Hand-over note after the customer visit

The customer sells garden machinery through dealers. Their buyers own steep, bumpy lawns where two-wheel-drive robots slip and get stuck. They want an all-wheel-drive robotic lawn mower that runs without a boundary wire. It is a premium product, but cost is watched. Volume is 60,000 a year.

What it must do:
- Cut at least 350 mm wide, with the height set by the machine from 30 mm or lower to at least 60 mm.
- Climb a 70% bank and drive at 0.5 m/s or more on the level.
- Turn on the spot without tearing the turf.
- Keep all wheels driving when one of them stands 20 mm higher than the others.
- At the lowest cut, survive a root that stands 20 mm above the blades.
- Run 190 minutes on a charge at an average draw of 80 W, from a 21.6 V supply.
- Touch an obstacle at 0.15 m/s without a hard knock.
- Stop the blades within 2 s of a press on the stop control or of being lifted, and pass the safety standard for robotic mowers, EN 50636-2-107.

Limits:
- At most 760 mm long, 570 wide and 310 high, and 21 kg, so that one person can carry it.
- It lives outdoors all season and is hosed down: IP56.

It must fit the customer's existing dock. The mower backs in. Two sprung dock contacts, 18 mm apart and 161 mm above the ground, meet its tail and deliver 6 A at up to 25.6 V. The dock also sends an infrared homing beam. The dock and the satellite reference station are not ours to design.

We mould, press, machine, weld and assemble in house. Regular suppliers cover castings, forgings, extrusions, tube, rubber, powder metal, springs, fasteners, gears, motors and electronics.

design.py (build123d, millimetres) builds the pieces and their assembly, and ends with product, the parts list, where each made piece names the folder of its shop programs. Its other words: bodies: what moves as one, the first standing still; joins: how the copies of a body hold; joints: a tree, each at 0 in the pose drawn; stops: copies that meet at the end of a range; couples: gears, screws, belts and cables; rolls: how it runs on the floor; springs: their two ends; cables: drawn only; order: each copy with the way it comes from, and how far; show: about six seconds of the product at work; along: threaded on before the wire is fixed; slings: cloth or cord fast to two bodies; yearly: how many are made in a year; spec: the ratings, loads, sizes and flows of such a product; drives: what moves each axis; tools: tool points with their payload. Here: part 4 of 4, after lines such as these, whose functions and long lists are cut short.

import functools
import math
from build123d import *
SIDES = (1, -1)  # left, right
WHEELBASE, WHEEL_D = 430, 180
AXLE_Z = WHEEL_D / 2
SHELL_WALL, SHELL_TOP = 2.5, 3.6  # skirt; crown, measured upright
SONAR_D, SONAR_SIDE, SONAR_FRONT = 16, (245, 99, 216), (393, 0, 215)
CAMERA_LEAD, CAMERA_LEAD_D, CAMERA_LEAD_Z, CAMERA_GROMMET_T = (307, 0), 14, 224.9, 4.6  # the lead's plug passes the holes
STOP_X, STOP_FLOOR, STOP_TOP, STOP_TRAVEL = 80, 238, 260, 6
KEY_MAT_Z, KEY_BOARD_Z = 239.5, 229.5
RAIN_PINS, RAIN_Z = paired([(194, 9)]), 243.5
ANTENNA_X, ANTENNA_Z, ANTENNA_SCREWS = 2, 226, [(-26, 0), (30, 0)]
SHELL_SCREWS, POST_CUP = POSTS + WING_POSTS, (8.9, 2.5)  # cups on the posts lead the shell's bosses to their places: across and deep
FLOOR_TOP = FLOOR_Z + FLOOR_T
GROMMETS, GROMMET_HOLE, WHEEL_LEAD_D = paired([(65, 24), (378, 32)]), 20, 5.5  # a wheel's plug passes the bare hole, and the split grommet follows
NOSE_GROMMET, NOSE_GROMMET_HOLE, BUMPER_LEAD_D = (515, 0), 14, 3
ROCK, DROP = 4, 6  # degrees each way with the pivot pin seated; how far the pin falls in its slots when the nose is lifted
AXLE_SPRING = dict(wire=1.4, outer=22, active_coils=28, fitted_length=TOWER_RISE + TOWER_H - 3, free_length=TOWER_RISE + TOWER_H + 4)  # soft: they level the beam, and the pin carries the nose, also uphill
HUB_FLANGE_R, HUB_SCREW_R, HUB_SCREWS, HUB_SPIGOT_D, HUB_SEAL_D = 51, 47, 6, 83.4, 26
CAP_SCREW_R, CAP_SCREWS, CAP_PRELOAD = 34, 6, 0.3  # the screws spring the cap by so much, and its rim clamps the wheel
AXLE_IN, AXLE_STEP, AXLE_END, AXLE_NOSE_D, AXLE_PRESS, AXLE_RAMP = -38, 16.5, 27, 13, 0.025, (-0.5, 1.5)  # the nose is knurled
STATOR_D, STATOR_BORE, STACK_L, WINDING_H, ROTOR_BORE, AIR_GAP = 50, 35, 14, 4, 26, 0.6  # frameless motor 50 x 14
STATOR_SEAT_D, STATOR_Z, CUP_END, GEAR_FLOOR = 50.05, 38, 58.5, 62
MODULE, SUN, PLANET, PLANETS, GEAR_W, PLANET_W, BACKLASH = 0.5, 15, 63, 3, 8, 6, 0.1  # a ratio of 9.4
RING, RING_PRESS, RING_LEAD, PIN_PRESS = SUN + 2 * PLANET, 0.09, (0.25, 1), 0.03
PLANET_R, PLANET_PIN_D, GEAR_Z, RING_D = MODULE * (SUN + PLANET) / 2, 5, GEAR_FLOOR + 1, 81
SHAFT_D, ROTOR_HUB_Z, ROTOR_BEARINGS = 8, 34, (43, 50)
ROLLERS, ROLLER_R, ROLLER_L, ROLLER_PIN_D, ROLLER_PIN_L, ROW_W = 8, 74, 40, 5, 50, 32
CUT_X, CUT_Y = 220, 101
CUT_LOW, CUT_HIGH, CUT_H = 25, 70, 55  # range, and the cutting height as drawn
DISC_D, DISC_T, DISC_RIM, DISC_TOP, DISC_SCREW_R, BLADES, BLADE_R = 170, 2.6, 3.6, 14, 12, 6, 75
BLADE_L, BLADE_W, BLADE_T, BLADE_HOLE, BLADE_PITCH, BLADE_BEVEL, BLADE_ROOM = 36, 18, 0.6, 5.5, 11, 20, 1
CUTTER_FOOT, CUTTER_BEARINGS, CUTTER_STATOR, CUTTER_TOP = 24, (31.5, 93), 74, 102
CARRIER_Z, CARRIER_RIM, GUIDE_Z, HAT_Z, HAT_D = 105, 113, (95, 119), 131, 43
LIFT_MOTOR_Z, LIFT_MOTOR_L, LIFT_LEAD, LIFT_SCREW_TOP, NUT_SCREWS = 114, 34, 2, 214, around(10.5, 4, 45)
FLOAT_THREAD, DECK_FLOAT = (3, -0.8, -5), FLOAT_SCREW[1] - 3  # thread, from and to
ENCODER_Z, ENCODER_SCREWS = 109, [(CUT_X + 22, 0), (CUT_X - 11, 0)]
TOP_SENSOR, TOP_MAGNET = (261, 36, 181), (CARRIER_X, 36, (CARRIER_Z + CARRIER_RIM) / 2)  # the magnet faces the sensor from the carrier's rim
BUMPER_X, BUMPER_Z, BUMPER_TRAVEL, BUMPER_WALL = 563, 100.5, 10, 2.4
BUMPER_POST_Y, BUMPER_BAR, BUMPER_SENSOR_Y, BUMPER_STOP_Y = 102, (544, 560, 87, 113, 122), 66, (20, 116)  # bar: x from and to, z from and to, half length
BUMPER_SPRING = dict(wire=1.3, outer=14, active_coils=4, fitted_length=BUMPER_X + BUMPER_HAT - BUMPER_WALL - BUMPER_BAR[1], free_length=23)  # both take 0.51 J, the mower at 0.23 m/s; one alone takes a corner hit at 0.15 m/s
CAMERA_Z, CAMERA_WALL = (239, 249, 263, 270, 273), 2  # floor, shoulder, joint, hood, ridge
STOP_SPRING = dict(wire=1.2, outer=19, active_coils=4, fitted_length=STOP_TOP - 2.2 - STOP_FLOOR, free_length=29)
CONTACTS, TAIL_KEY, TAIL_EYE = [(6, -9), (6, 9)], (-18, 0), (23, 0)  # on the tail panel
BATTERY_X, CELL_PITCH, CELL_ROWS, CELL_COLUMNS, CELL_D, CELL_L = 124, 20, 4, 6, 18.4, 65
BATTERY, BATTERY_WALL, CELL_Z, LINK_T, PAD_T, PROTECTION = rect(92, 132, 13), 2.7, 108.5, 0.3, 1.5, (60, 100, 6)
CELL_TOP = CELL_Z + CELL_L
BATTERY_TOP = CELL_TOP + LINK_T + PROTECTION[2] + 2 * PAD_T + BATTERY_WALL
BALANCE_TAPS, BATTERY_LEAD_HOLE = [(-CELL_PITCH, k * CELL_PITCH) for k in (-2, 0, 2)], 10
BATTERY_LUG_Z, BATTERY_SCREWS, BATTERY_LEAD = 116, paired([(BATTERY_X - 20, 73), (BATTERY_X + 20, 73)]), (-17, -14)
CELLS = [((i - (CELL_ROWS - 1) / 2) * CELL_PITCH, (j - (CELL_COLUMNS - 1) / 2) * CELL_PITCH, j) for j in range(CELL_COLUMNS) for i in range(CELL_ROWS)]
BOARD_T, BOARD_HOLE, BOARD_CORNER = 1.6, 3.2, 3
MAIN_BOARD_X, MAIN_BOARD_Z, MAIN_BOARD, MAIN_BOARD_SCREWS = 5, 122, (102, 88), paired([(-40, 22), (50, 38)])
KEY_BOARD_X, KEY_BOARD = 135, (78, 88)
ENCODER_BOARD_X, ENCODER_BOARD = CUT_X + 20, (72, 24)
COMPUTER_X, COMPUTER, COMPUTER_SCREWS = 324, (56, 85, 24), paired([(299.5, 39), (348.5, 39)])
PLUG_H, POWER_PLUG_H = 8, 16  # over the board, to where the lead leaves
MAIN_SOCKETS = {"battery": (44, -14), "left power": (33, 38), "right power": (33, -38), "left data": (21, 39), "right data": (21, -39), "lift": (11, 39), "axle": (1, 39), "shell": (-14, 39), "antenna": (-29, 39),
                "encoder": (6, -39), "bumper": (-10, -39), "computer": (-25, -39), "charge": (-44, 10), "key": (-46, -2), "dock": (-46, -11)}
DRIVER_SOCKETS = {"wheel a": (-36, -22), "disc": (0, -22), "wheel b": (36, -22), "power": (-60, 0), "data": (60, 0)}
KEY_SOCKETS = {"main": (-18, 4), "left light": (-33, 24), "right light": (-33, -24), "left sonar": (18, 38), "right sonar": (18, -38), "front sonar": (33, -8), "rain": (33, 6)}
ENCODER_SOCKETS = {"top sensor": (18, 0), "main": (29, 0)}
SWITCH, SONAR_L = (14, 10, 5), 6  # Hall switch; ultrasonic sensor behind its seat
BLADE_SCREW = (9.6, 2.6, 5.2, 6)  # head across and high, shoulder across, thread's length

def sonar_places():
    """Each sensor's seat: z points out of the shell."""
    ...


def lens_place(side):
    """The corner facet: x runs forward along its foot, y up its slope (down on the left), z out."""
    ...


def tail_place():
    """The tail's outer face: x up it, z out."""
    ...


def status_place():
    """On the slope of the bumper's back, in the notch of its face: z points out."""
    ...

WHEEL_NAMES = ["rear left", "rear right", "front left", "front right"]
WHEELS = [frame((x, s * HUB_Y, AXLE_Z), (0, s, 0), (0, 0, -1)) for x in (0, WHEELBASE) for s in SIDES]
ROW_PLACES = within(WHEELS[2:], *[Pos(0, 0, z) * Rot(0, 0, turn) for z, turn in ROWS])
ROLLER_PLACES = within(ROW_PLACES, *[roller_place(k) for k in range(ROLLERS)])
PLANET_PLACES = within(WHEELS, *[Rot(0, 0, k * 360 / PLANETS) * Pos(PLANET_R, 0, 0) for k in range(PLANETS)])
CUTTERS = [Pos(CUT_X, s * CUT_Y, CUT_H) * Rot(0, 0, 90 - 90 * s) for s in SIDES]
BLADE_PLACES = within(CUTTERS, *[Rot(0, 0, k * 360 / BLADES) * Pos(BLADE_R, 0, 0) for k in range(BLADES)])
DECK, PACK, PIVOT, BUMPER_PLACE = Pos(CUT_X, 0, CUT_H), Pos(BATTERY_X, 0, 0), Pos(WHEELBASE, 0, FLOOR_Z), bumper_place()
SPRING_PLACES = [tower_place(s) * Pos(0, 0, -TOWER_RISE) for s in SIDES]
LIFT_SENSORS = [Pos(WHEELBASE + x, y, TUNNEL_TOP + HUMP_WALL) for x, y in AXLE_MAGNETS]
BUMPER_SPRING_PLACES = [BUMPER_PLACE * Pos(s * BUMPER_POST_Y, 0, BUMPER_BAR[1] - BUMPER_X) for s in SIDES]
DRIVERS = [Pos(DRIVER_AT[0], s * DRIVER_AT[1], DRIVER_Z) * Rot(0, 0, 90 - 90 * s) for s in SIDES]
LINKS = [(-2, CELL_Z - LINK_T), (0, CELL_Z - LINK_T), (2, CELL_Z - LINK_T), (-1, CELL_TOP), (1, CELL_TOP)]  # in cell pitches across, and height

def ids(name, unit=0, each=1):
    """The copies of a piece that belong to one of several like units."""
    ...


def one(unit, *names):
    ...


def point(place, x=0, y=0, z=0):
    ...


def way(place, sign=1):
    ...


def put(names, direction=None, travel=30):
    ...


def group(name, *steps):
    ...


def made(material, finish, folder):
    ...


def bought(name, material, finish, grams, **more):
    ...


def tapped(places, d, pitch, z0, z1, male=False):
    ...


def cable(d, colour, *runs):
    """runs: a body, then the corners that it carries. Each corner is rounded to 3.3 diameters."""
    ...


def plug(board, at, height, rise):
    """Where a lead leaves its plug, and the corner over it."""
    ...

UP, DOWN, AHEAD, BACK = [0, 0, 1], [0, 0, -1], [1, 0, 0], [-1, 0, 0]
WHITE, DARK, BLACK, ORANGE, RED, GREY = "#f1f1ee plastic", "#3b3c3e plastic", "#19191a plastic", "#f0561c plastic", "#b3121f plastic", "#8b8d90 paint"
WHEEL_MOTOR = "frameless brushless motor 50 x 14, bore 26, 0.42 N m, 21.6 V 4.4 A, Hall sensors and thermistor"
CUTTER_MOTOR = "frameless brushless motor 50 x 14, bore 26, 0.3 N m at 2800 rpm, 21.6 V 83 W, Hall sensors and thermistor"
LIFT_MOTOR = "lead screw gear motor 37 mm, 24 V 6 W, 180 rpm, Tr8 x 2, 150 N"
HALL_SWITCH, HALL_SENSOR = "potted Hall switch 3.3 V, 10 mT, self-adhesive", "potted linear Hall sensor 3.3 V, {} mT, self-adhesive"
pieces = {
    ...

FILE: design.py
    "Wheel dish": made("ASA", BLACK, "wheel_dish"), "Trim ring": made("ASA", WHITE, "trim_ring"), "Hub cap": made("ASA", DARK, "hub_cap"),
    "Lift carrier": made("aluminium A380", "aluminium", "lift_carrier"), "Guide rod": made("case-hardening steel 16MnCr5", "steel", "guide_rod"), "Boot": made("rubber EPDM", "black rubber", "boot"),
    "Cutter housing": made("aluminium A380", "black paint", "cutter_housing"), "Cutter bell": made("aluminium A380", "aluminium", "cutter_bell"),
    "Cutter shaft": made("stainless steel 304", "stainless steel", "cutter_shaft"), "Disc hub": made("sintered stainless steel", "stainless steel", "disc_hub"),
    "Disc": made("PA6-GF30", "#46484d plastic", "disc"), "Blade": made("stainless steel 420", "stainless steel", "blade"),
    "Left guard arm": made("PA6-GF30", BLACK, "left_guard_arm"), "Right guard arm": made("PA6-GF30", BLACK, "right_guard_arm"),
    "Left finger guard": made("PA6-GF30", DARK, "left_finger_guard"), "Right finger guard": made("PA6-GF30", DARK, "right_finger_guard"),
    "Bumper mount": made("PA6-GF30", DARK, "bumper_mount"), "Tongue cover": made("PC-ABS", DARK, "tongue_cover"), "Bumper back": made("ASA", DARK, "bumper_back"), "Bumper face": made("ASA", WHITE, "bumper_face"),
    "Battery base": made("PC-ABS V0", "#2f7d3c plastic", "battery_base"), "Battery case": made("PC-ABS V0", "#2f7d3c plastic", "battery_case"), "Cell holder": made("PC-ABS V0", BLACK, "cell_holder"),
    "Cell link": made("steel DC01", "nickel", "cell_link"), "End link": made("steel DC01", "nickel", "end_link"),
    "Main board": made("FR4", "green", "main_board"), "Driver board": made("FR4", "green", "driver_board"), "Key board": made("FR4", "green", "key_board"), "Encoder board": made("FR4", "green", "encoder_board"),
    **{name: {"bought": size, "material": "stainless steel 304", "finish": "stainless steel"} for size, names in {
        "TAPPING 2.9x8": ["Short board screw"], "TAPPING 2.9x9.5": ["Key board screw", "Antenna screw", "Board screw"], "TAPPING 2.9x13": ["Carrier screw"], "TAPPING 2.9x25": ["Gear screw", "Tongue cover screw"],
        "TAPPING 3.5x9.5": ["Camera screw", "Guard screw", "Bumper screw", "Post screw"], "TAPPING 3.5x10": ["Tower screw"], "TAPPING 3.5x16": ["Cutter screw"],
        "TAPPING 3.5x13": ["Rail screw", "Cover screw", "Plinth screw", "Lift motor screw", "Finger guard screw"],
        "TAPPING 4.2x16": ["Shell screw", "Pivot screw", "Beam screw", "Battery screw", "Tongue screw", "Stop screw"],
        # Machine screws go in with medium threadlocker; those of the saddle and the axle caps at 1.2 N m.
        "ISO4762 M4x16": ["Saddle screw"], "ISO4762 M4x20": ["Clamp screw"], "ISO4762 M3x8": ["Hub screw"], "ISO7380 M4x8": ["Hub cap screw", "Disc screw"],
        "ISO2338 10x60": ["Pivot pin"], "ISO2338 5x50": ["Roller pin"], "large washer ISO7093 M4, 12 x 1": ["Bumper washer"]}.items() for name in names},
    "Planet pin": {"bought": "ISO2338 5x16"}, "Stub pin": bought("hardened and ground pin 8 f6 x 12", "bearing steel 100Cr6", "steel", 4.7), "Blade insert": {"bought": "INSERT M4x6"}, "Hub O-ring": {"bought": "ORING 85x1.5"},
    "Cell": bought("lithium-ion cell 3.6 V 3.5 Ah, IEC size 18650, steel can", "steel", "#2a7fd6 paint", 48), **{f"{use} magnet": {"bought": "MAGNET 6x3"} for use in ("Stop", "Lift", "Bumper", "Axle")},
    **{f"{use} bearing {ring}": {"bought": f"BEARING {size} 2RS", "material": "bearing steel 100Cr6", "finish": "steel"} for use, size in (("Rotor", 688), ("Stub", 688), ("Hub", 6002), ("Cutter", 608)) for ring in ("inner", "outer")},
    **{f"{use} {part}": bought(motor, *rest) for use, motor in (("Wheel", WHEEL_MOTOR), ("Cutter", CUTTER_MOTOR)) for part, *rest in (
        ("stator", "laminated silicon steel", "steel", 69), ("windings", "copper, potted", "copper", 43), ("rotor", "steel ring with neodymium magnets", "nickel", 49), ("Hall board", "glass-epoxy board", "green", 2))},
    "Planet bush": bought("sintered bronze bush ISO 2795, 5 x 8 x 8, oil filled", "bronze", "brass", 1.7), "Bearing spacer": bought("spacer ring 8.2 x 10 x 2", "steel", "steel", 0.4),
    "Hub seal": bought("rotary shaft seal 15 x 26 x 7, type A, nbr", "rubber NBR", "black rubber", 4), "Cutter seal": bought("rotary shaft seal 8 x 16 x 7, type A, nbr", "rubber NBR", "black rubber", 2),
    "Guide bush": bought("linear ball bushing LM8UU, 8 x 15 x 24, sealed", "bearing steel 100Cr6", "steel", 16), "Stop seal": bought("rod lip seal 8 x 12 x 3, nbr", "rubber NBR", "black rubber", 0.2),
    "Wave washer": bought("wave spring washer for bearing 608, 21.6 x 17.8 x 0.3, 30 N", "spring steel", "bright steel", 0.28, flexible=True),
    "Nut screw": bought("socket shoulder screw 4 x 30, M3", "stainless steel 304", "stainless steel", 4.1, threads=tapped([(0, 0)], FLOAT_THREAD[0], 0.5, *FLOAT_THREAD[1:], True)),
    "Blade screw": bought("mower blade shoulder screw M4, cross recess, with locking patch", "stainless steel 304", "stainless steel", 1.6, threads=tapped([(0, 0)], 4, 0.7, -BLADE_ROOM, -BLADE_ROOM - BLADE_SCREW[3], True)),
    "Lift motor": bought(LIFT_MOTOR, "steel", "zinc steel", 190), "Lift screw": bought(LIFT_MOTOR, "stainless steel 304", "stainless steel", 35, threads=tapped([(0, 0)], 8, LIFT_LEAD, LIFT_MOTOR_L + 1, LIFT_SCREW_TOP - LIFT_MOTOR_Z, True)),
    "Lift nut": bought(LIFT_MOTOR, "brass", "brass", 22, threads=tapped([(0, 0)], 8, LIFT_LEAD, -5, 10) + tapped(NUT_SCREWS, 3, 0.5, 0, -3.5)),
    "Top sensor": bought(HALL_SWITCH, "ABS", BLACK, 2), "Bumper switch": bought(HALL_SENSOR.format(300), "ABS", BLACK, 2), "Lift sensor": bought(HALL_SENSOR.format(40), "ABS", BLACK, 2),
    "Grommet": bought("split sealing grommet for a 20 mm hole, 4 mm panel, 5.5 lead", "rubber EPDM", "black rubber", 1.8), "Nose grommet": bought("split sealing grommet for a 14 mm hole, 4 mm panel, 3 lead", "rubber EPDM", "black rubber", 1),
    "Camera grommet": bought("split sealing grommet for a 14 mm hole, 4.6 mm panel, 4 lead", "rubber EPDM", "black rubber", 1), "Battery grommet": bought("rubber grommet for a 10 mm hole, 2.7 mm panel, 7 lead", "rubber EPDM", "black rubber", 0.4),
    "Lead seal": bought("cable seal for a 5.5 lead in a 7 bore", "silicone", "black rubber", 0.2), "Drain washer": bought("self-adhesive closed-cell EPDM foam washer 5 x 14 x 4", "foam", "black rubber", 0.1),
    "Tab seal": bought("self-adhesive closed-cell EPDM foam tape 9 x 1.5", "foam", "black rubber", 0.1), "Sealing washer": {"bought": "NYLON M4"}, "Rod insert": {"bought": "INSERT M6x12"},
    "Boot clamp": bought("stepless boot clamp 57 x 3.6", "stainless steel 304", "stainless steel", 2.6), "Hub pin": bought("slotted spring pin ISO 8752 2.5 x 16, stainless", "stainless steel 304", "stainless steel", 0.4),
    "Cutter spacer": bought("spacer sleeve 8.2 x 10 x 14", "steel", "steel", 2.8), "Status light": bought("green LED light bar 3.3 V, potted, self-adhesive", "PC", "#3fd45a plastic", 0.06),
    "Vent": bought("self-adhesive membrane vent on a nylon backing, 19 across, IP67", "PA6", WHITE, 0.25),
    "Security key": bought("sealed key switch with plug-in key, 30 V 1 A", "PA6", DARK, 8), "Dock receiver": bought("infrared docking receiver 3.3 V, potted", "PC", "#30080c plastic", 2),
    "Light strip": bought("red LED strip 5 V 0.3 W, self-adhesive", "FR4", RED, 1), "Sonar": bought("sealed ultrasonic sensor 5 V, 58 kHz", "aluminium", "#d8d8d6 paint", 6),
    "Sonar sleeve": bought("rubber sleeve for an ultrasonic sensor, 16 mm hole", "rubber EPDM", "black rubber", 1), "Antenna": bought("RTK satellite antenna 5 V with receiver and radio module", "ceramic", "#c9bfa5 plastic", 55),
    "Stereo camera": bought("stereo camera module 5 V 2 W", "aluminium", "black paint", 45), "Computer": bought("single-board vision computer 5 V 8 W in a finned aluminium case, 85 x 56", "aluminium", "black paint", 180),
    "Cell pad": bought("self-adhesive foam pad 78 x 118 x 1.5", "foam", "black rubber", 2), "Board pad": bought("self-adhesive foam pad 36 x 100 x 1.5", "foam", "black rubber", 1),
    "Protection board": bought("6S lithium protection board 21.6 V 30 A with balancer and thermistor", "FR4", "green", 45),
}
bodies = {"frame": ["Chassis-1"], "front axle": ["Front beam-1", "Pivot pin-1", "Beam saddle-1", *ids("Saddle screw", 0, 2), *ids("Axle magnet", 0, 2)]}
joints = [{"name": "axle rock", "type": "turn-slide", "on": "frame", "moves": "front axle", "at": point(PIVOT), "axis": UP, "about": AHEAD, "range": {"slide": [-DROP, 0], "turn": [-ROCK, ROCK]}, "lifted": True}]
stops = [{"joint": "axle rock.turn", "at": s * ROCK, "between": ["Front beam-1", "Chassis-1"]} for s in SIDES] + [{"joint": "axle rock.slide", "at": at, "between": ["Pivot pin-1", "Pivot bush-1"]} for at in (-DROP, 0)]
joins, couples, drives, benches = [], [], [], []


def hinge(name, on, place, axis=None, **more):
    joints.append({"name": name, "type": "hinge", "on": on, "moves": name, "at": point(place), "axis": axis or way(place), **more})


def pressed(*pairs):
    joins.extend([a, b, "press"] for a, b in pairs)


def glued(*pairs):
    joins.extend([a, b, "glue"] for a, b in pairs)


for k, (name, place) in enumerate(zip(WHEEL_NAMES, WHEELS)):
    wheel, rotor_body, on, out, inward = f"{name} wheel", f"{name} rotor", ("frame", "front axle")[k // 2], way(place), way(place, -1)
    own = lambda *names: one(k, *names)
    bearings, planets, pins = list(zip(ids("Rotor bearing inner", k, 2), ids("Rotor bearing outer", k, 2))), ids("Planet", k, PLANETS), ids("Planet pin", k, PLANETS)
    bodies[on] += own("Axle cap", "Axle shaft", "Lead seal", "Stator cup", "Wheel stator", "Wheel windings", "Wheel Hall board", "Gear plate", "Pin carrier", "Stub pin", "Stub bearing inner", "Hub bearing inner")
    bodies[on] += ids("Clamp screw", k, 4) + ids("Rotor bearing outer", k, 2) + pins + ids("Gear screw", k, PLANETS)
    bodies[wheel] = own("Hub shell", "Hub cover", "Ring gear", "Stub bearing outer", "Hub bearing outer", "Hub seal", "Hub O-ring", "Wheel dish", "Trim ring", "Hub cap") + ids("Hub screw", k, HUB_SCREWS) + ids("Hub cap screw", k, CAP_SCREWS)
    bodies[rotor_body] = own("Sun shaft", "Rotor hub", "Wheel rotor", "Bearing spacer") + ids("Rotor bearing inner", k, 2)
    hinge(wheel, on, place * Pos(0, 0, AXLE_STEP - 4.5), [0, 1, 0])
    hinge(rotor_body, on, place * Pos(0, 0, ROTOR_BEARINGS[1]), [0, 1, 0])
    for j, planet in enumerate(planets):
        bodies[f"{name} planet {j + 1}"] = [planet, f"Planet bush-{k * PLANETS + j + 1}"]
        pressed(bodies[f"{name} planet {j + 1}"][::-1])  # on a mandrel, which leaves the bush's bore at its drawn size
        benches.append(group(f"{name} planet {j + 1}", put(planet), put(f"Planet bush-{k * PLANETS + j + 1}", out)))
        hinge(f"{name} planet {j + 1}", on, PLANET_PLACES[k * PLANETS + j] * Pos(0, 0, GEAR_Z + GEAR_W / 2), [0, 1, 0])
        couples.append({"follows": f"{name} planet {j + 1}", "drive": wheel, "ratio": RING / PLANET, "between": [planet, *own("Ring gear")]})
    couples.append({"follows": rotor_body, "drive": f"{name} planet 1", "ratio": -PLANET / SUN, "between": [*own("Sun shaft"), planets[0]]})
    drives.append({"joint": wheel, "by": own("Wheel stator", "Wheel rotor"), "rated": 3.7, "peak": 6.7, "speed": 382})
    pressed(own("Ring gear", "Hub shell"), own("Hub bearing outer", "Hub cover"))  # with retaining compound, which holds them when the hub is hot
    pressed(own("Axle shaft", "Stator cup"), own("Lead seal", "Axle shaft"), own("Hub bearing inner", "Axle shaft"), own("Stub pin", "Pin carrier"), own("Stub bearing outer", "Hub shell"),
            own("Hub seal", "Hub cover"), own("Sun shaft", "Rotor hub"), *[(pin, *own("Gear plate")) for pin in pins],
            *[pair for inner, outer in bearings for pair in ((inner, *own("Sun shaft")), (outer, *own("Gear plate")))])
    glued(own("Wheel stator", "Stator cup"), own("Wheel rotor", "Rotor hub"), own("Trim ring", "Wheel dish"))
    joins.append([*own("Axle shaft", "Axle cap"), "clamp"])
    if on == "frame":
        bodies[wheel] += own("Rear rim", "Rear tyre")
        benches.append(group(f"{name} tyre", put(own("Rear rim")), put(own("Rear tyre"), out, 70)))
        pressed(own("Rear tyre", "Rear rim"))
        treads = [f"@{name} tyre"]
    else:
        treads = []
        for row in (2 * k - 4, 2 * k - 3):
            halves, screws, axis = ids(("Carrier half", "Outer carrier half")[row % 2], row // 2, 2), ids("Carrier screw", row, 4), way(ROW_PLACES[row])
            bodies[wheel] += halves + screws + ids("Roller pin", row, ROLLERS)
            for n in range(row * ROLLERS, (row + 1) * ROLLERS):
                bodies[f"roller {n + 1}"] = one(n, "Roller bush", "Roller")
                hinge(f"roller {n + 1}", wheel, ROLLER_PLACES[n])
                joins.append([*one(n, "Roller", "Roller bush"), "overmould"])
                benches.append(group(f"roller {n + 1}", put(one(n, "Roller bush")), put(one(n, "Roller"), way(ROLLER_PLACES[n]), 45), put(one(n, "Roller pin"), way(ROLLER_PLACES[n]), 50)))
            benches.append(group(f"row {row + 1}", put(halves[1]), *[put(f"@roller {n + 1}", axis, 25) for n in range(row * ROLLERS, (row + 1) * ROLLERS)], put(halves[0], axis, 35), put(screws[:2], axis), put(screws[2:], way(ROW_PLACES[row], -1))))
            treads.append(f"@row {row + 1}")
    benches += [
        group(f"{name} rotor", put(own("Rotor hub")), put(own("Wheel rotor"), out)),
        group(f"{name} gears", put(own("Gear plate")), put(list(bearings[0]), out), put(own("Bearing spacer"), out), put(list(bearings[1]), out), put(own("Sun shaft"), out, 40), put(f"@{name} rotor", inward), put(pins, out),
              *[put(f"@{name} planet {j + 1}", out) for j in range(PLANETS)]),
        group(f"{name} pin carrier", put(own("Pin carrier")), put(own("Stub pin"), out)),
        group(f"{name} hub shell", put(own("Hub shell")), put(own("Stub bearing inner", "Stub bearing outer"), inward, 75), put(own("Ring gear"), inward, 65)),
        group(f"{name} hub cover", put(own("Hub cover")), put(own("Hub bearing inner", "Hub bearing outer"), out), put(own("Hub O-ring"), out)),  # its bearing goes on the shaft by the inner ring, through the seal's seat
        group(f"{name} dish", put(own("Wheel dish")), put(own("Trim ring"), out)),
        group(wheel, put(own("Stator cup")), put(own("Axle shaft"), inward), put(own("Wheel stator", "Wheel windings", "Wheel Hall board"), out, 35), put(f"@{name} gears", out, 35), put(f"@{name} pin carrier", out), put(ids("Gear screw", k, PLANETS), out),
              put(f"@{name} hub shell", out, 75), put(f"@{name} hub cover", inward, 65), put(ids("Hub screw", k, HUB_SCREWS), inward), put(own("Hub seal"), inward, 50), put(own("Lead seal"), inward), *[put(tread, out, 80) for tread in treads],
              put(f"@{name} dish", out), put(own("Hub cap"), out), put(ids("Hub cap screw", k, CAP_SCREWS), out))]

bodies["cutter deck"] = ["Lift carrier-1", "Lift magnet-1", *ids("Guide bush", 0, 4), *ids("Cutter screw", 0, 6), *ids("Guard screw", 0, 8), *ids("Finger guard screw", 0, 4), *ids("Cutter bearing outer", 0, 4)]
bodies["lift screw"], bodies["lift nut"] = ["Lift screw-1"], ["Lift nut-1", *ids("Nut screw", 0, 2)]
joints += [{"name": "cutter lift", "type": "slide", "on": "frame", "moves": "lift nut", "at": point(DECK, z=HAT_Z), "axis": UP, "range": [CUT_LOW - CUT_H, CUT_HIGH - CUT_H]},
           {"name": "deck float", "type": "slide", "on": "lift nut", "moves": "cutter deck", "at": point(DECK, z=HAT_Z), "axis": UP, "range": [0, DECK_FLOAT], "after": {"cutter lift": CUT_LOW - CUT_H}}]
stops += [{"joint": "cutter lift", "at": CUT_LOW - CUT_H, "between": ["Guide bush-1", "Chassis-1"]}, {"joint": "cutter lift", "at": CUT_HIGH - CUT_H, "between": ["Guide bush-1", "Guide rod-1"]},
          {"joint": "deck float", "at": 0, "between": ["Lift carrier-1", "Lift nut-1"]}, {"joint": "deck float", "at": DECK_FLOAT, "between": ["Lift carrier-1", "Nut screw-1"]}]
hinge("lift screw", "frame", Pos(CUT_X, 0, LIFT_MOTOR_Z + LIFT_MOTOR_L / 2))
couples.append({"follows": "lift screw", "drive": "cutter lift", "ratio": -360 / LIFT_LEAD, "between": ["Lift screw-1", "Lift nut-1"], "unit": True})
drives.append({"joint": "cutter lift", "by": ["Lift motor-1", "Lift screw-1"], "rated": 100, "peak": 150, "speed": 6})
glued(*[(bush, "Lift carrier-1") for bush in ids("Guide bush", 0, 4)])
pressed(*[(insert, "Chassis-1") for insert in ids("Rod insert", 0, 4)])  # the inserts are melted in at one stroke, on a jig with the carrier's pattern
for k, (name, place) in enumerate(zip(("left", "right"), CUTTERS)):
    disc, hub, inserts = f"{name} disc", f"Rotor hub-{k + 5}", ids("Blade insert", k, BLADES)
    own = lambda *names: one(k, *names)
    bearings = list(zip(ids("Cutter bearing inner", k, 2), ids("Cutter bearing outer", k, 2)))
    bodies["cutter deck"] += own("Cutter housing", "Cutter bell", "Cutter stator", "Cutter windings", "Cutter Hall board", "Cutter seal", "Wave washer", "Boot clamp") + [f"{name.title()} guard arm-1", f"{name.title()} finger guard-1"]
    bodies[disc] = own("Disc", "Disc hub", "Hub pin", "Cutter shaft", "Cutter spacer", "Cutter rotor") + [hub] + ids("Cutter bearing inner", k, 2) + ids("Disc screw", k, 3) + inserts + ids("Blade screw", k, BLADES)
    hinge(disc, "cutter deck", place * Pos(0, 0, CUTTER_BEARINGS[0] + 3.5))
    drives.append({"joint": disc, "by": own("Cutter stator", "Cutter rotor"), "rated": 0.28, "peak": 0.45, "speed": 16800})
    for n in range(k * BLADES, (k + 1) * BLADES):
        bodies[f"blade {n + 1}"] = one(n, "Blade")
        hinge(f"blade {n + 1}", disc, BLADE_PLACES[n] * Pos(0, 0, BLADE_T / 2))
    pressed(own("Cutter seal", "Cutter housing"), own("Hub pin", "Disc hub"), own("Hub pin", "Cutter shaft"), (*own("Cutter shaft"), hub), (bearings[0][1], *own("Cutter housing")),
            *[(inner, *own("Cutter shaft")) for inner, _ in bearings])
    pressed(*[(insert, *own("Disc")) for insert in inserts])  # knurled, and melted in
    glued(own("Cutter stator", "Cutter housing"), (*own("Cutter rotor"), hub), own("Disc hub", "Cutter shaft"))
    joins += [[*own("Boot"), "Chassis-1", "snap"], [*own("Boot clamp", "Boot"), "clamp"]]
    benches += [
        group(f"{name} spindle", put(own("Cutter shaft")), put(hub, UP, 35), put(own("Cutter rotor"), UP, 35), put(own("Cutter spacer"), UP), put(list(bearings[1]), UP)),
        group(f"{name} bell", put(own("Cutter bell")), put(own("Wave washer"), DOWN)),
        group(f"{name} cutter motor", put(own("Cutter housing")), put(list(bearings[0]), UP, 75), put(own("Cutter stator", "Cutter windings", "Cutter Hall board"), UP, 40), put(f"@{name} spindle", UP, 100),
              put(own("Cutter seal"), DOWN), put(own("Disc hub"), DOWN), put(own("Hub pin"), AHEAD), put(f"@{name} bell", UP)),  # the lower bearing's inner ring is backed through the seal's seat
        group(disc, put(own("Disc")), put(inserts, DOWN), put(ids("Blade", k, BLADES), DOWN), put(ids("Blade screw", k, BLADES), DOWN))]

bodies["bumper"] = ["Bumper back-1", "Bumper face-1", "Status light-1", *ids("Bumper screw", 0, 4), *ids("Bumper washer", 0, 2), *ids("Post screw", 0, 2), *ids("Bumper magnet", 0, 2)]
bodies["stop cap"] = ["Stop cap-1", "Stop magnet-1", "Stop arm-1", "Stop screw-1"]
joints += [{"name": "bumper", "type": "slide", "on": "frame", "moves": "bumper", "at": point(BUMPER_PLACE), "axis": AHEAD, "range": [-BUMPER_TRAVEL, 0]},
           {"name": "stop cap", "type": "slide", "on": "frame", "moves": "stop cap", "at": [STOP_X, 0, STOP_FLOOR], "axis": UP, "range": [-STOP_TRAVEL, 0]}]
stops += [{"joint": "bumper", "at": -BUMPER_TRAVEL, "between": ["Bumper back-1", "Bumper mount-1"]}, {"joint": "bumper", "at": 0, "between": ["Bumper washer-1", "Bumper mount-1"]},
          {"joint": "stop cap", "at": -STOP_TRAVEL, "between": ["Stop cap-1", "Top shell-1"]}, {"joint": "stop cap", "at": 0, "between": ["Stop arm-1", "Top shell-1"]}]
springs = [{"copy": f"Axle spring-{k + 1}", "from": ["front axle", point(place)], "to": ["frame", point(place, z=AXLE_SPRING["fitted_length"])]} for k, place in enumerate(SPRING_PLACES)]
springs += [{"copy": f"Bumper spring-{k + 1}", "from": ["frame", point(place)], "to": ["bumper", point(place, z=BUMPER_SPRING["fitted_length"])]} for k, place in enumerate(BUMPER_SPRING_PLACES)]
springs += [{"copy": "Stop spring-1", "from": ["frame", [STOP_X, 0, STOP_FLOOR]], "to": ["stop cap", [STOP_X, 0, STOP_FLOOR + STOP_SPRING["fitted_length"]]]}]

cells, link_copies = ids("Cell", 0, len(CELLS)), [(f"Cell link-{n + 1}", (k + 2, k + 3)) for n, (k, _) in enumerate(LINKS)] + [("End link-1", (CELL_COLUMNS - 1,)), ("End link-2", (0,))]
joins += [[link, cell, "weld"] for link, columns in link_copies for cell, (_, _, column) in zip(cells, CELLS) if column in columns]
joins += [[grommet, "Chassis-1", "snap"] for grommet in (*ids("Grommet", 0, len(GROMMETS)), "Nose grommet-1")]
joins += [["Camera grommet-1", "Camera plinth-1", "snap"], ["Camera grommet-2", "Top shell-1", "snap"], ["Battery grommet-1", "Battery case-1", "snap"]]
joins += [["Pivot pin-1", "Beam saddle-1", "clamp"]]
pressed(*[(c, "Tail panel-1") for c in ids("Charging contact", 0, 2)], *[(c, "Top shell-1") for c in ids("Rain pin", 0, 2)],
        *[one(k, "Sonar", "Sonar sleeve") for k in range(3)], ("Stop seal-1", "Top shell-1"))
glued(*[(c, "Chassis-1") for c in ("Left panel-1", "Right panel-1", "Tail panel-1", "Top sensor-1", "Vent-1", "Shell gasket-1", "Drain washer-1", *ids("Lift sensor", 0, 2))], ("Security key-1", "Tail panel-1"), ("Dock receiver-1", "Tail panel-1"),
      *[(c, "Top shell-1") for c in ("Left lens-1", "Right lens-1", "Light strip-1", "Light strip-2", "Keypad-1", *ids("Sonar sleeve", 0, 3))],
      *[(seal, f"{name} tower-1") for k, name in enumerate(("Left", "Right")) for seal in ids("Tab seal", k, 2)], ("Stop magnet-1", "Stop arm-1"), ("Lift magnet-1", "Lift carrier-1"), *[(c, "Front beam-1") for c in ids("Axle magnet", 0, 2)],
      ("Camera window-1", "Camera housing-1"), ("Camera hood-1", "Camera housing-1"), ("Stereo camera-1", "Camera housing-1"), *[(c, "Bumper back-1") for c in ids("Bumper magnet", 0, 2)], *[(c, "Bumper mount-1") for c in ids("Bumper switch", 0, 2)],
      *[(cell, holder) for cell in cells for holder in ids("Cell holder", 0, 2)], ("Battery case-1", "Battery base-1"), ("Status light-1", "Bumper back-1"),
      ("Cell pad-1", "Battery base-1"), ("Cell pad-1", "Cell link-2"), ("Board pad-1", "Cell link-4"), *[("Protection board-1", pad) for pad in ids("Board pad", 0, 2)])

LEFT, RIGHT, TAIL = [0, 1, 0], [0, -1, 0], way(tail_place())
order = benches + [
    group("cutter deck", put("Lift carrier-1"), put(ids("Guide bush", 0, 4), UP), put("Lift magnet-1", AHEAD), put("@left cutter motor", DOWN), put("@right cutter motor", DOWN), put(ids("Cutter screw", 0, 6), DOWN)),
    group("front axle", put("Front beam-1"), put(ids("Axle magnet", 0, 2), UP), put("Pivot pin-1", UP), put("Beam saddle-1", UP), put(ids("Saddle screw", 0, 2), UP), put("Pivot bush-1", AHEAD), put("Pivot bush-2", BACK)),
    group("bumper bar", put("Bumper back-1"), put(ids("Bumper magnet", 0, 2), BACK), put("Bumper face-1", AHEAD), put("Status light-1", way(BUMPER_PLACE * status_place())), put(ids("Bumper screw", 0, 4), BACK)),
    group("bumper", put("Bumper mount-1"), put(ids("Bumper switch", 0, 2), AHEAD), put(ids("Bumper spring", 0, 2), AHEAD), put("@bumper bar", AHEAD, 60), put(ids("Bumper washer", 0, 2), BACK), put(ids("Post screw", 0, 2), BACK)),
    group("cells", put("Cell holder-1"), put(cells, UP), put("Cell holder-2", UP), put(ids("Cell link", 0, 3), DOWN), put(["Cell link-4", "Cell link-5", "End link-1", "End link-2"], UP), put("Board pad-1", UP), put("Protection board-1", UP), put("Board pad-2", UP)),
    group("battery", put("Battery base-1"), put("Cell pad-1", UP), put("@cells", UP), put("Battery case-1", UP, 70), put("Battery grommet-1", UP)),
    group("tail panel", put("Tail panel-1"), put([*ids("Charging contact", 0, 2), "Security key-1", "Dock receiver-1"], TAIL)),
    group("stop arm", put("Stop arm-1"), put("Stop magnet-1", UP)),
    group("left tower", put("Left tower-1"), put(ids("Tab seal", 0, 2), RIGHT, 40)), group("right tower", put("Right tower-1"), put(ids("Tab seal", 1, 2), LEFT, 40)),

    group("shell", put("Top shell-1"), *[put(one(k, part), way(place), 20) for k, place in enumerate(sonar_places()) for part in ("Sonar sleeve", "Sonar")], put(ids("Rain pin", 0, 2), UP),
          *[step for k, (name, s) in enumerate(zip(("Left", "Right"), SIDES)) for step in (put(f"{name} lens-1", way(lens_place(s))), put(one(k, "Light strip"), way(lens_place(s), -1), 15))],
          put("Keypad-1", DOWN), put("Key board-1", DOWN), put(ids("Key board screw", 0, 4), DOWN), put("Stop seal-1", UP), put("Stop spring-1", UP), put("Stop cap-1", UP, 50), put("@stop arm", DOWN), put("Stop screw-1", DOWN),
          put("Antenna-1", DOWN), put(ids("Antenna screw", 0, 2), DOWN), put("@left tower", LEFT, 45), put("@right tower", RIGHT, 45), put(ids("Tower screw", 0, 8), DOWN), put("Camera grommet-2", UP),
          put("Camera plinth-1", UP), put(ids("Plinth screw", 0, 4), UP), put("Camera housing-1", UP), put(ids("Camera screw", 0, 2), UP, 40), put("Camera grommet-1", UP), put("Stereo camera-1", UP), put("Camera hood-1", UP), put("Camera window-1", AHEAD)),
    put("Chassis-1"), put(ids("Rod insert", 0, 4), UP), put("Vent-1", DOWN), put(ids("Boot", 0, 2), DOWN, 60), put("@tail panel", TAIL),
    put("Left panel-1", LEFT), put("Right panel-1", RIGHT), put("Left rail-1", DOWN, 40), put("Right rail-1", DOWN, 40), put(ids("Rail screw", 0, 3), RIGHT), put(ids("Rail screw", 1, 3), LEFT),
    put(["Encoder board-1", "Computer-1"], UP), put(ids("Short board screw", 0, 6), UP), put(["Lift motor-1", "Lift screw-1", "Lift nut-1"], UP), put(ids("Lift motor screw", 0, 3), UP),
    put("@cutter deck", UP, 150), put(ids("Nut screw", 0, 2), UP), put(ids("Guide rod", 0, 4), UP, 100), put(["Top sensor-1", *ids("Lift sensor", 0, 2)], UP),
    put("@front axle", DOWN, 60), put(ids("Pivot cap", 0, 2), DOWN, 45), put(ids("Pivot screw", 0, 4), DOWN), put("Rear beam-1", DOWN, 50), put(ids("Beam screw", 0, 8), DOWN),
    put("@bumper", DOWN, 50), put(ids("Tongue screw", 0, 4), DOWN), put("Tongue cover-1", DOWN), put(ids("Tongue cover screw", 0, 2), UP),
    *[step for k, (name, place) in enumerate(zip(WHEEL_NAMES, WHEELS)) for step in (put(f"@{name} wheel", DOWN, 120), put(one(k, "Axle cap"), DOWN), put(ids("Clamp screw", k, 4), DOWN))],
    put([*ids("Grommet", 0, len(GROMMETS)), "Nose grommet-1"], UP), put("@battery", UP, 110), put(ids("Battery screw", 0, 4), UP), put(["Main board-1", *ids("Driver board", 0, 2)], UP, 100), put(ids("Board screw", 0, 12), UP),
    put("Shell gasket-1", UP), put("Drain washer-1", UP), put("@shell", UP, 120), put(ids("Sealing washer", 0, len(SHELL_SCREWS)), DOWN, 110), put(ids("Shell screw", 0, len(SHELL_SCREWS)), DOWN, 110),
    put(ids("Axle spring", 0, 2), AHEAD, 50),  # each is pushed up into its tower, shortened by hand, and let go on its seat
    put(["Nose cover-1", "Tail cover-1"], DOWN, 45), put(ids("Cover screw", 0, 9), DOWN, 50),
    put(ids("Boot clamp", 0, 2), DOWN, 40), put(["Left guard arm-1", "Right guard arm-1"], DOWN, 45), put(ids("Guard screw", 0, 8), DOWN), put("@left disc", DOWN), put("@right disc", DOWN), put(ids("Disc screw", 0, 6), DOWN),
    put(["Left finger guard-1", "Right finger guard-1"], DOWN), put(ids("Finger guard screw", 0, 4), DOWN)]

# Electrics
# Battery rail, 21.6 V, 14 A rated and 24 A peak: 6S4P cells, protection board (two main leads and five balance leads), battery lead (XT60), 20 A fuse on the main board. The dock's charger feeds the tail contacts, 6 A up to 25.6 V, through two diodes side by side.
# Drive rail, 21.6 V: from the battery rail through the 30 A stop relay and a soft start (10 A at most) to both driver boards (power leads, XT30, 12 A peak each) and to the lift motor's bridge (lift lead, 1 A).
# Logic rails: 5 V 3 A from the main board's converter, for the computer (computer lead), camera (camera lead), antenna and key board. The power key starts it and the controller holds it on; off, the mower draws under 0.1 mA.
# Each driver board makes its own 5 V for its Hall sensors. 3.3 V comes from a regulator on the main and on each driver board; the main board's also feeds the encoder board, the lift sensors, the bumper and the dock receiver.
# Wheel and disc motors: three 40 A half bridges each on their side's driver board, 8 A peak, each with its own enable and current signal; one lead carries phases, Hall sensors and thermistor. Under power they brake and hold electrically.
# Lift: its encoder counts the screw's turns in quadrature on the encoder board, which also takes the top sensor's lead and reports by the encoder lead.
# Inputs: the keys, rain pins, ultrasonic sensors and lights meet on the key board (shell lead); the bumper's sensors and light, the lift sensors, antenna and dock receiver have their own leads to the main board.
# The camera and the ultrasonic sensors slow the mower to 0.15 m/s before what they see, and the bumper's springs then stop it.
# Stop circuit: the relay's coil is fed through a 200 mA fuse, the security key and a transistor that the Hall switch over the stop arm's magnet holds on (61 mT at rest, 8 mT pressed), so a press, the key, a lost magnet or a broken lead cuts all drives without the controller.
# With the drive rail dead, the stop relay's rest contact lays 1 ohm across it, which stops the discs within 1.3 s, and a relay for each wheel shorts its phases, so that the mower can only creep, 0.08 m/s on 20 degrees.
# Once the stop cap is let go the controller holds the wheels again; a latch keeps the discs off until the start key is pressed.
# Lifting: the front beam falls in its slots, both lift sensors read under 5 mT instead of 11, and the controller drops the stop relay; when the beam rocks, one of them reads more. The motion sensor on the main board tells tilting. There is no fan.
# The camera, antenna and shell leads lie in loops, and are plugged in with the shell held 150 mm above the chassis.
MAIN, KEY, ENCODER = Pos(MAIN_BOARD_X, 0, MAIN_BOARD_Z), Pos(KEY_BOARD_X, 0, KEY_BOARD_Z), Pos(ENCODER_BOARD_X, 0, ENCODER_Z)
OVER_BATTERY, UNDER_DECK, BEHIND_DECK, COMPUTER_TOP = BATTERY_TOP + 5, FLOOR_TOP + 10, 178, ENCODER_Z + COMPUTER[2]


def from_main(socket, z, height=PLUG_H):
    return plug(MAIN, MAIN_SOCKETS[socket], height, z - MAIN_BOARD_Z - BOARD_T - height)


def from_keys(socket, drop=11):
    return plug(KEY, KEY_SOCKETS[socket], -PLUG_H, -drop)


def to_driver(k, socket, rise, height=POWER_PLUG_H):
    return plug(DRIVERS[k], DRIVER_SOCKETS[socket], height, rise)[::-1]


def past_lift(socket, y):
    """From the main board over the battery, then down to the floor behind the lift's carrier."""
    return [*from_main(socket, OVER_BATTERY - 5 * (y + 34) / 6), (70, y, OVER_BATTERY - 5 * (y + 34) / 6), (100, y, OVER_BATTERY + 1), (BEHIND_DECK, y, OVER_BATTERY), (BEHIND_DECK, y, UNDER_DECK)]


lead_x, lead_y, status = BATTERY_X + BATTERY_LEAD[0], BATTERY_LEAD[1], point(BUMPER_PLACE * status_place())
cables = [
    cable(7, "black", ("frame", (lead_x, lead_y, BATTERY_TOP - BATTERY_WALL - PAD_T), (lead_x, lead_y, 214), *from_main("battery", 214, POWER_PLUG_H)[::-1])),
    cable(3, "black", ("frame", *from_main("lift", OVER_BATTERY), (BEHIND_DECK, 39, OVER_BATTERY), (BEHIND_DECK, 39, 121), (CUT_X, 39, 121), (CUT_X, 18.5, 121))),
    cable(4, "grey", ("frame", *past_lift("encoder", -34), (280, -34, UNDER_DECK), (280, -34, 142), *plug(ENCODER, ENCODER_SOCKETS["main"], PLUG_H, 142 - ENCODER_Z - BOARD_T - PLUG_H)[::-1])),
    cable(2, "grey", ("frame", *plug(ENCODER, ENCODER_SOCKETS["top sensor"], PLUG_H, TOP_SENSOR[2] - ENCODER_Z - BOARD_T - PLUG_H), (TOP_SENSOR[0] - 2, TOP_SENSOR[1] - SWITCH[0] / 2, TOP_SENSOR[2]))),
    cable(4, "black", ("frame", *past_lift("computer", -46), (262, -46, UNDER_DECK), (274, -46, 150), (306, -22, 152), (306, -22, COMPUTER_TOP))),
    cable(4, "black", ("frame", (306, 18, COMPUTER_TOP), (306, 18, 160), (366, 18, 165), (366, -18, 172), (278, -18, 176), (278, 14, 182), (*CAMERA_LEAD, 190), (*CAMERA_LEAD, CAMERA_Z[0] + 16), (327, 0, CAMERA_Z[0] + 16))),
    cable(3, "grey", ("frame", *from_main("axle", OVER_BATTERY), (30, 50, OVER_BATTERY), (BEHIND_DECK, 50, OVER_BATTERY), (BEHIND_DECK, 50, UNDER_DECK), (290, 50, UNDER_DECK), (290, 50, 139), (340, 32, 139), (380, 26, 139),
                      point(LIFT_SENSORS[0], -22, 0, SWITCH[2] / 2), point(LIFT_SENSORS[0], -SWITCH[0] / 2, 0, SWITCH[2] / 2))),
    cable(2, "grey", ("frame", *[point(place, 0, -s * SWITCH[1] / 2, SWITCH[2] / 2) for place, s in zip(LIFT_SENSORS, SIDES)])),
    cable(BUMPER_LEAD_D, "grey", ("frame", *past_lift("bumper", -40), (290, -40, UNDER_DECK), (290, -40, 139), (340, -32, 139), (380, -22, 139), (494, -20, 128), (*NOSE_GROMMET, 128), (*NOSE_GROMMET, 88.7), (538, 0, 88.7), (548, 0, 85.2), (562.5, 0, 85.2), (562.5, -BUMPER_SENSOR_Y, 85.2), (562.5, -BUMPER_SENSOR_Y, BUMPER_Z - SWITCH[1] / 2))),
    cable(2, "grey", ("frame", *[(562.5, y, z) for y, z in ((59, BUMPER_Z), (45, BUMPER_Z), (28, 89), (-28, 89), (-45, BUMPER_Z), (-59, BUMPER_Z))])),
    cable(1.5, "grey", ("bumper", status, (*status[:2], 112)), ("frame", (562.5, -14, 112), (562.5, -32, 112), (562.5, -46, BUMPER_Z + 3), (562.5, -59, BUMPER_Z + 3))),
    cable(4.5, "grey", ("frame", *from_main("shell", 202), (60, 27, 200), (165, 28, 198), (165, -6, 198), *from_keys("main", 19.5)[::-1])),
    cable(3, "black", ("frame", *from_main("antenna", 155), (-20, 18, 165), (35, 18, 170), (35, -22, 176), (-25, -22, 184), (-25, 0, 194), (ANTENNA_X, 0, 200), (ANTENNA_X, 0, ANTENNA_Z - 6))),
    cable(2.5, "grey", ("frame", *from_keys("front sonar"), (CUT_X, -32, 213), (300, -16, 208), (356, 0, 200), (378, 0, SONAR_FRONT[2] - 2), point(sonar_places()[0], z=-SONAR_L))),
    cable(2.5, "black", ("frame", point(tail_place(), *TAIL_KEY, -13.4), (-62, -20, 143), *from_main("key", 143)[::-1])),
    cable(2.5, "grey", ("frame", point(tail_place(), *TAIL_EYE, -7.4), point(tail_place(), *TAIL_EYE, -14), (-62, -22, 180), *from_main("dock", 160)[::-1])),
    *[cable(2.5, colour, ("frame", point(tail_place(), *at, -8.4), (-68, (-13, 15)[k], 166), (-52, (-13, 15)[k], 178), *plug(MAIN, (MAIN_SOCKETS["charge"][0], MAIN_SOCKETS["charge"][1] + 4 * k - 2), 14, 22 + 8 * k)[::-1]))
      for k, (at, colour) in enumerate(zip(sorted(CONTACTS, key=lambda at: point(tail_place(), *at)[1]), ("red", "black")))],
    *[cable(1.5, "grey", ("frame", *plug(KEY, (KEY_SOCKETS["rain"][0], KEY_SOCKETS["rain"][1] + y / 9), -PLUG_H, -7), (x, y, 214.5), (x, y, RAIN_Z - 10))) for x, y in RAIN_PINS],
    *[cable(1.2, "grey", ("frame", point(PACK, *at, CELL_Z), point(PACK, *at, CELL_TOP + LINK_T + PAD_T))) for at in BALANCE_TAPS],
    *[cable(1.2, "grey", ("frame", point(PACK, -35, k * CELL_PITCH, z + LINK_T + 0.6), point(PACK, -26, k * CELL_PITCH, z + 4))) for k, z in LINKS[3:]],
    *[cable(2.5, colour, ("frame", point(PACK, -35, s * 50, CELL_TOP + LINK_T + 1.25), point(PACK, -26, s * 42, CELL_TOP + 4))) for s, colour in zip(SIDES, ("black", "red"))],
]
for k, (side, s) in enumerate(zip(("left", "right"), SIDES)):
    rear, front = ("wheel a", "wheel b")[::s]
    flip = lambda *corners: [(x, s * y, z) for x, y, z in corners]
    (rear_x, rear_y), (front_x, front_y), hall = GROMMETS[0], GROMMETS[2], STATOR_Z - WINDING_H - 4
    power, data = ([], [(126, 168, 140), (152, 203, 140), (244, 203, 140)]) if s > 0 else ([(165, 190, 167), (232, 190, 167)], [])
    cables += [
        cable(WHEEL_LEAD_D, "black", ("frame", point(WHEELS[k], z=hall), *flip((0, 60, AXLE_Z), (0, 44, 72), (30, rear_y, 70), (rear_x, rear_y, 70), (rear_x, rear_y, 128), (rear_x, 67, 128), (108, 77, 131), (138, 130, 149)), *to_driver(k, rear, 19.5))),
        cable(WHEEL_LEAD_D, "black", ("front axle", point(WHEELS[k + 2], z=hall), *flip((WHEELBASE, 60, AXLE_Z), (WHEELBASE, 40, 71))),
              ("frame", *flip((405, front_y, 70), (front_x, front_y, 70), (front_x, front_y, 128), (345, 80, 128), (290, 138, 149)), *to_driver(k, front, 19.5))),
        cable(5, "black", ("cutter deck", point(CUTTERS[k], 0, 18.6, CUTTER_TOP - 5), point(CUTTERS[k], 0, 18.6, CUTTER_TOP + 19), point(CUTTERS[k], 0, 50, CUTTER_TOP + 19)),
              ("frame", *flip((248, 170, 162), (232, 196, 153), (200, 194, 149)), *to_driver(k, "disc", 18))),
        cable(5.5, "red", ("frame", *from_main(f"{side} power", 160, POWER_PLUG_H), *flip((62, 66, 160), (108, 77, 160), (140, 140, 158), *power), *to_driver(k, "power", 20))),
        cable(3.5, "grey", ("frame", *from_main(f"{side} data", 146), *flip((46, 62, 146), (108, 77, 146), (122, 120, 142), *data), *to_driver(k, "data", 20, PLUG_H))),
        cable(2.5, "grey", ("frame", *from_keys(f"{side} sonar"), *flip((SONAR_SIDE[0], 56, SONAR_SIDE[2])), point(sonar_places()[k + 1], z=-SONAR_L))),
        cable(2, "red", ("frame", *from_keys(f"{side} light"), *flip((103, 110, 205)), point(lens_place(s), 32, -s * 9, -14), point(lens_place(s), 32, -s * 9, -SHELL_WALL - 1.6))),
    ]

wheel_names, disc_names = [f"{name} wheel" for name in WHEEL_NAMES], ["left disc", "right disc"]
product = {
    "name": "All-wheel-drive robotic lawn mower", "yearly": 60000, "pieces": pieces, "bodies": bodies, "joins": joins, "joints": joints, "stops": stops, "couples": couples,
    "springs": springs, "slings": [[boot, "frame", "cutter deck"] for boot in ids("Boot", 0, 2)], "drives": drives, "cables": cables, "order": order,
    "tools": [{"on": disc, "at": point(place), "payload_kg": 0} for disc, place in zip(ids("Disc", 0, 2), CUTTERS)],
    "rolls": {"along": AHEAD, "wheels": [[wheel_names[0], "Rear tyre-1"], [wheel_names[1], "Rear tyre-2"], [wheel_names[2], *ids("Roller", 0, 2 * ROLLERS)], [wheel_names[3], *ids("Roller", 1, 2 * ROLLERS)]]},
    "show": [{"move": {"cutter lift": CUT_LOW - CUT_H, **{d: 360 for d in disc_names}}, "seconds": 1.2}, {"move": {"roll": 500, **{d: 2520 for d in disc_names}}, "seconds": 2.4, "steady": True},
             {"move": {"bumper": -BUMPER_TRAVEL}, "seconds": 0.4}, {"move": {"roll": 200, "bumper": 0, "cutter lift": CUT_HIGH - CUT_H, **{d: 3240 for d in disc_names}}, "seconds": 1.6}, {"move": {"stop cap": -STOP_TRAVEL}, "seconds": 0.4}],
    "spec": {"size": [690, 513, 273], "grams": 18600, "volts": 21.6, "watts": 80, "run_hours": 3.17, "ip": 56},
}
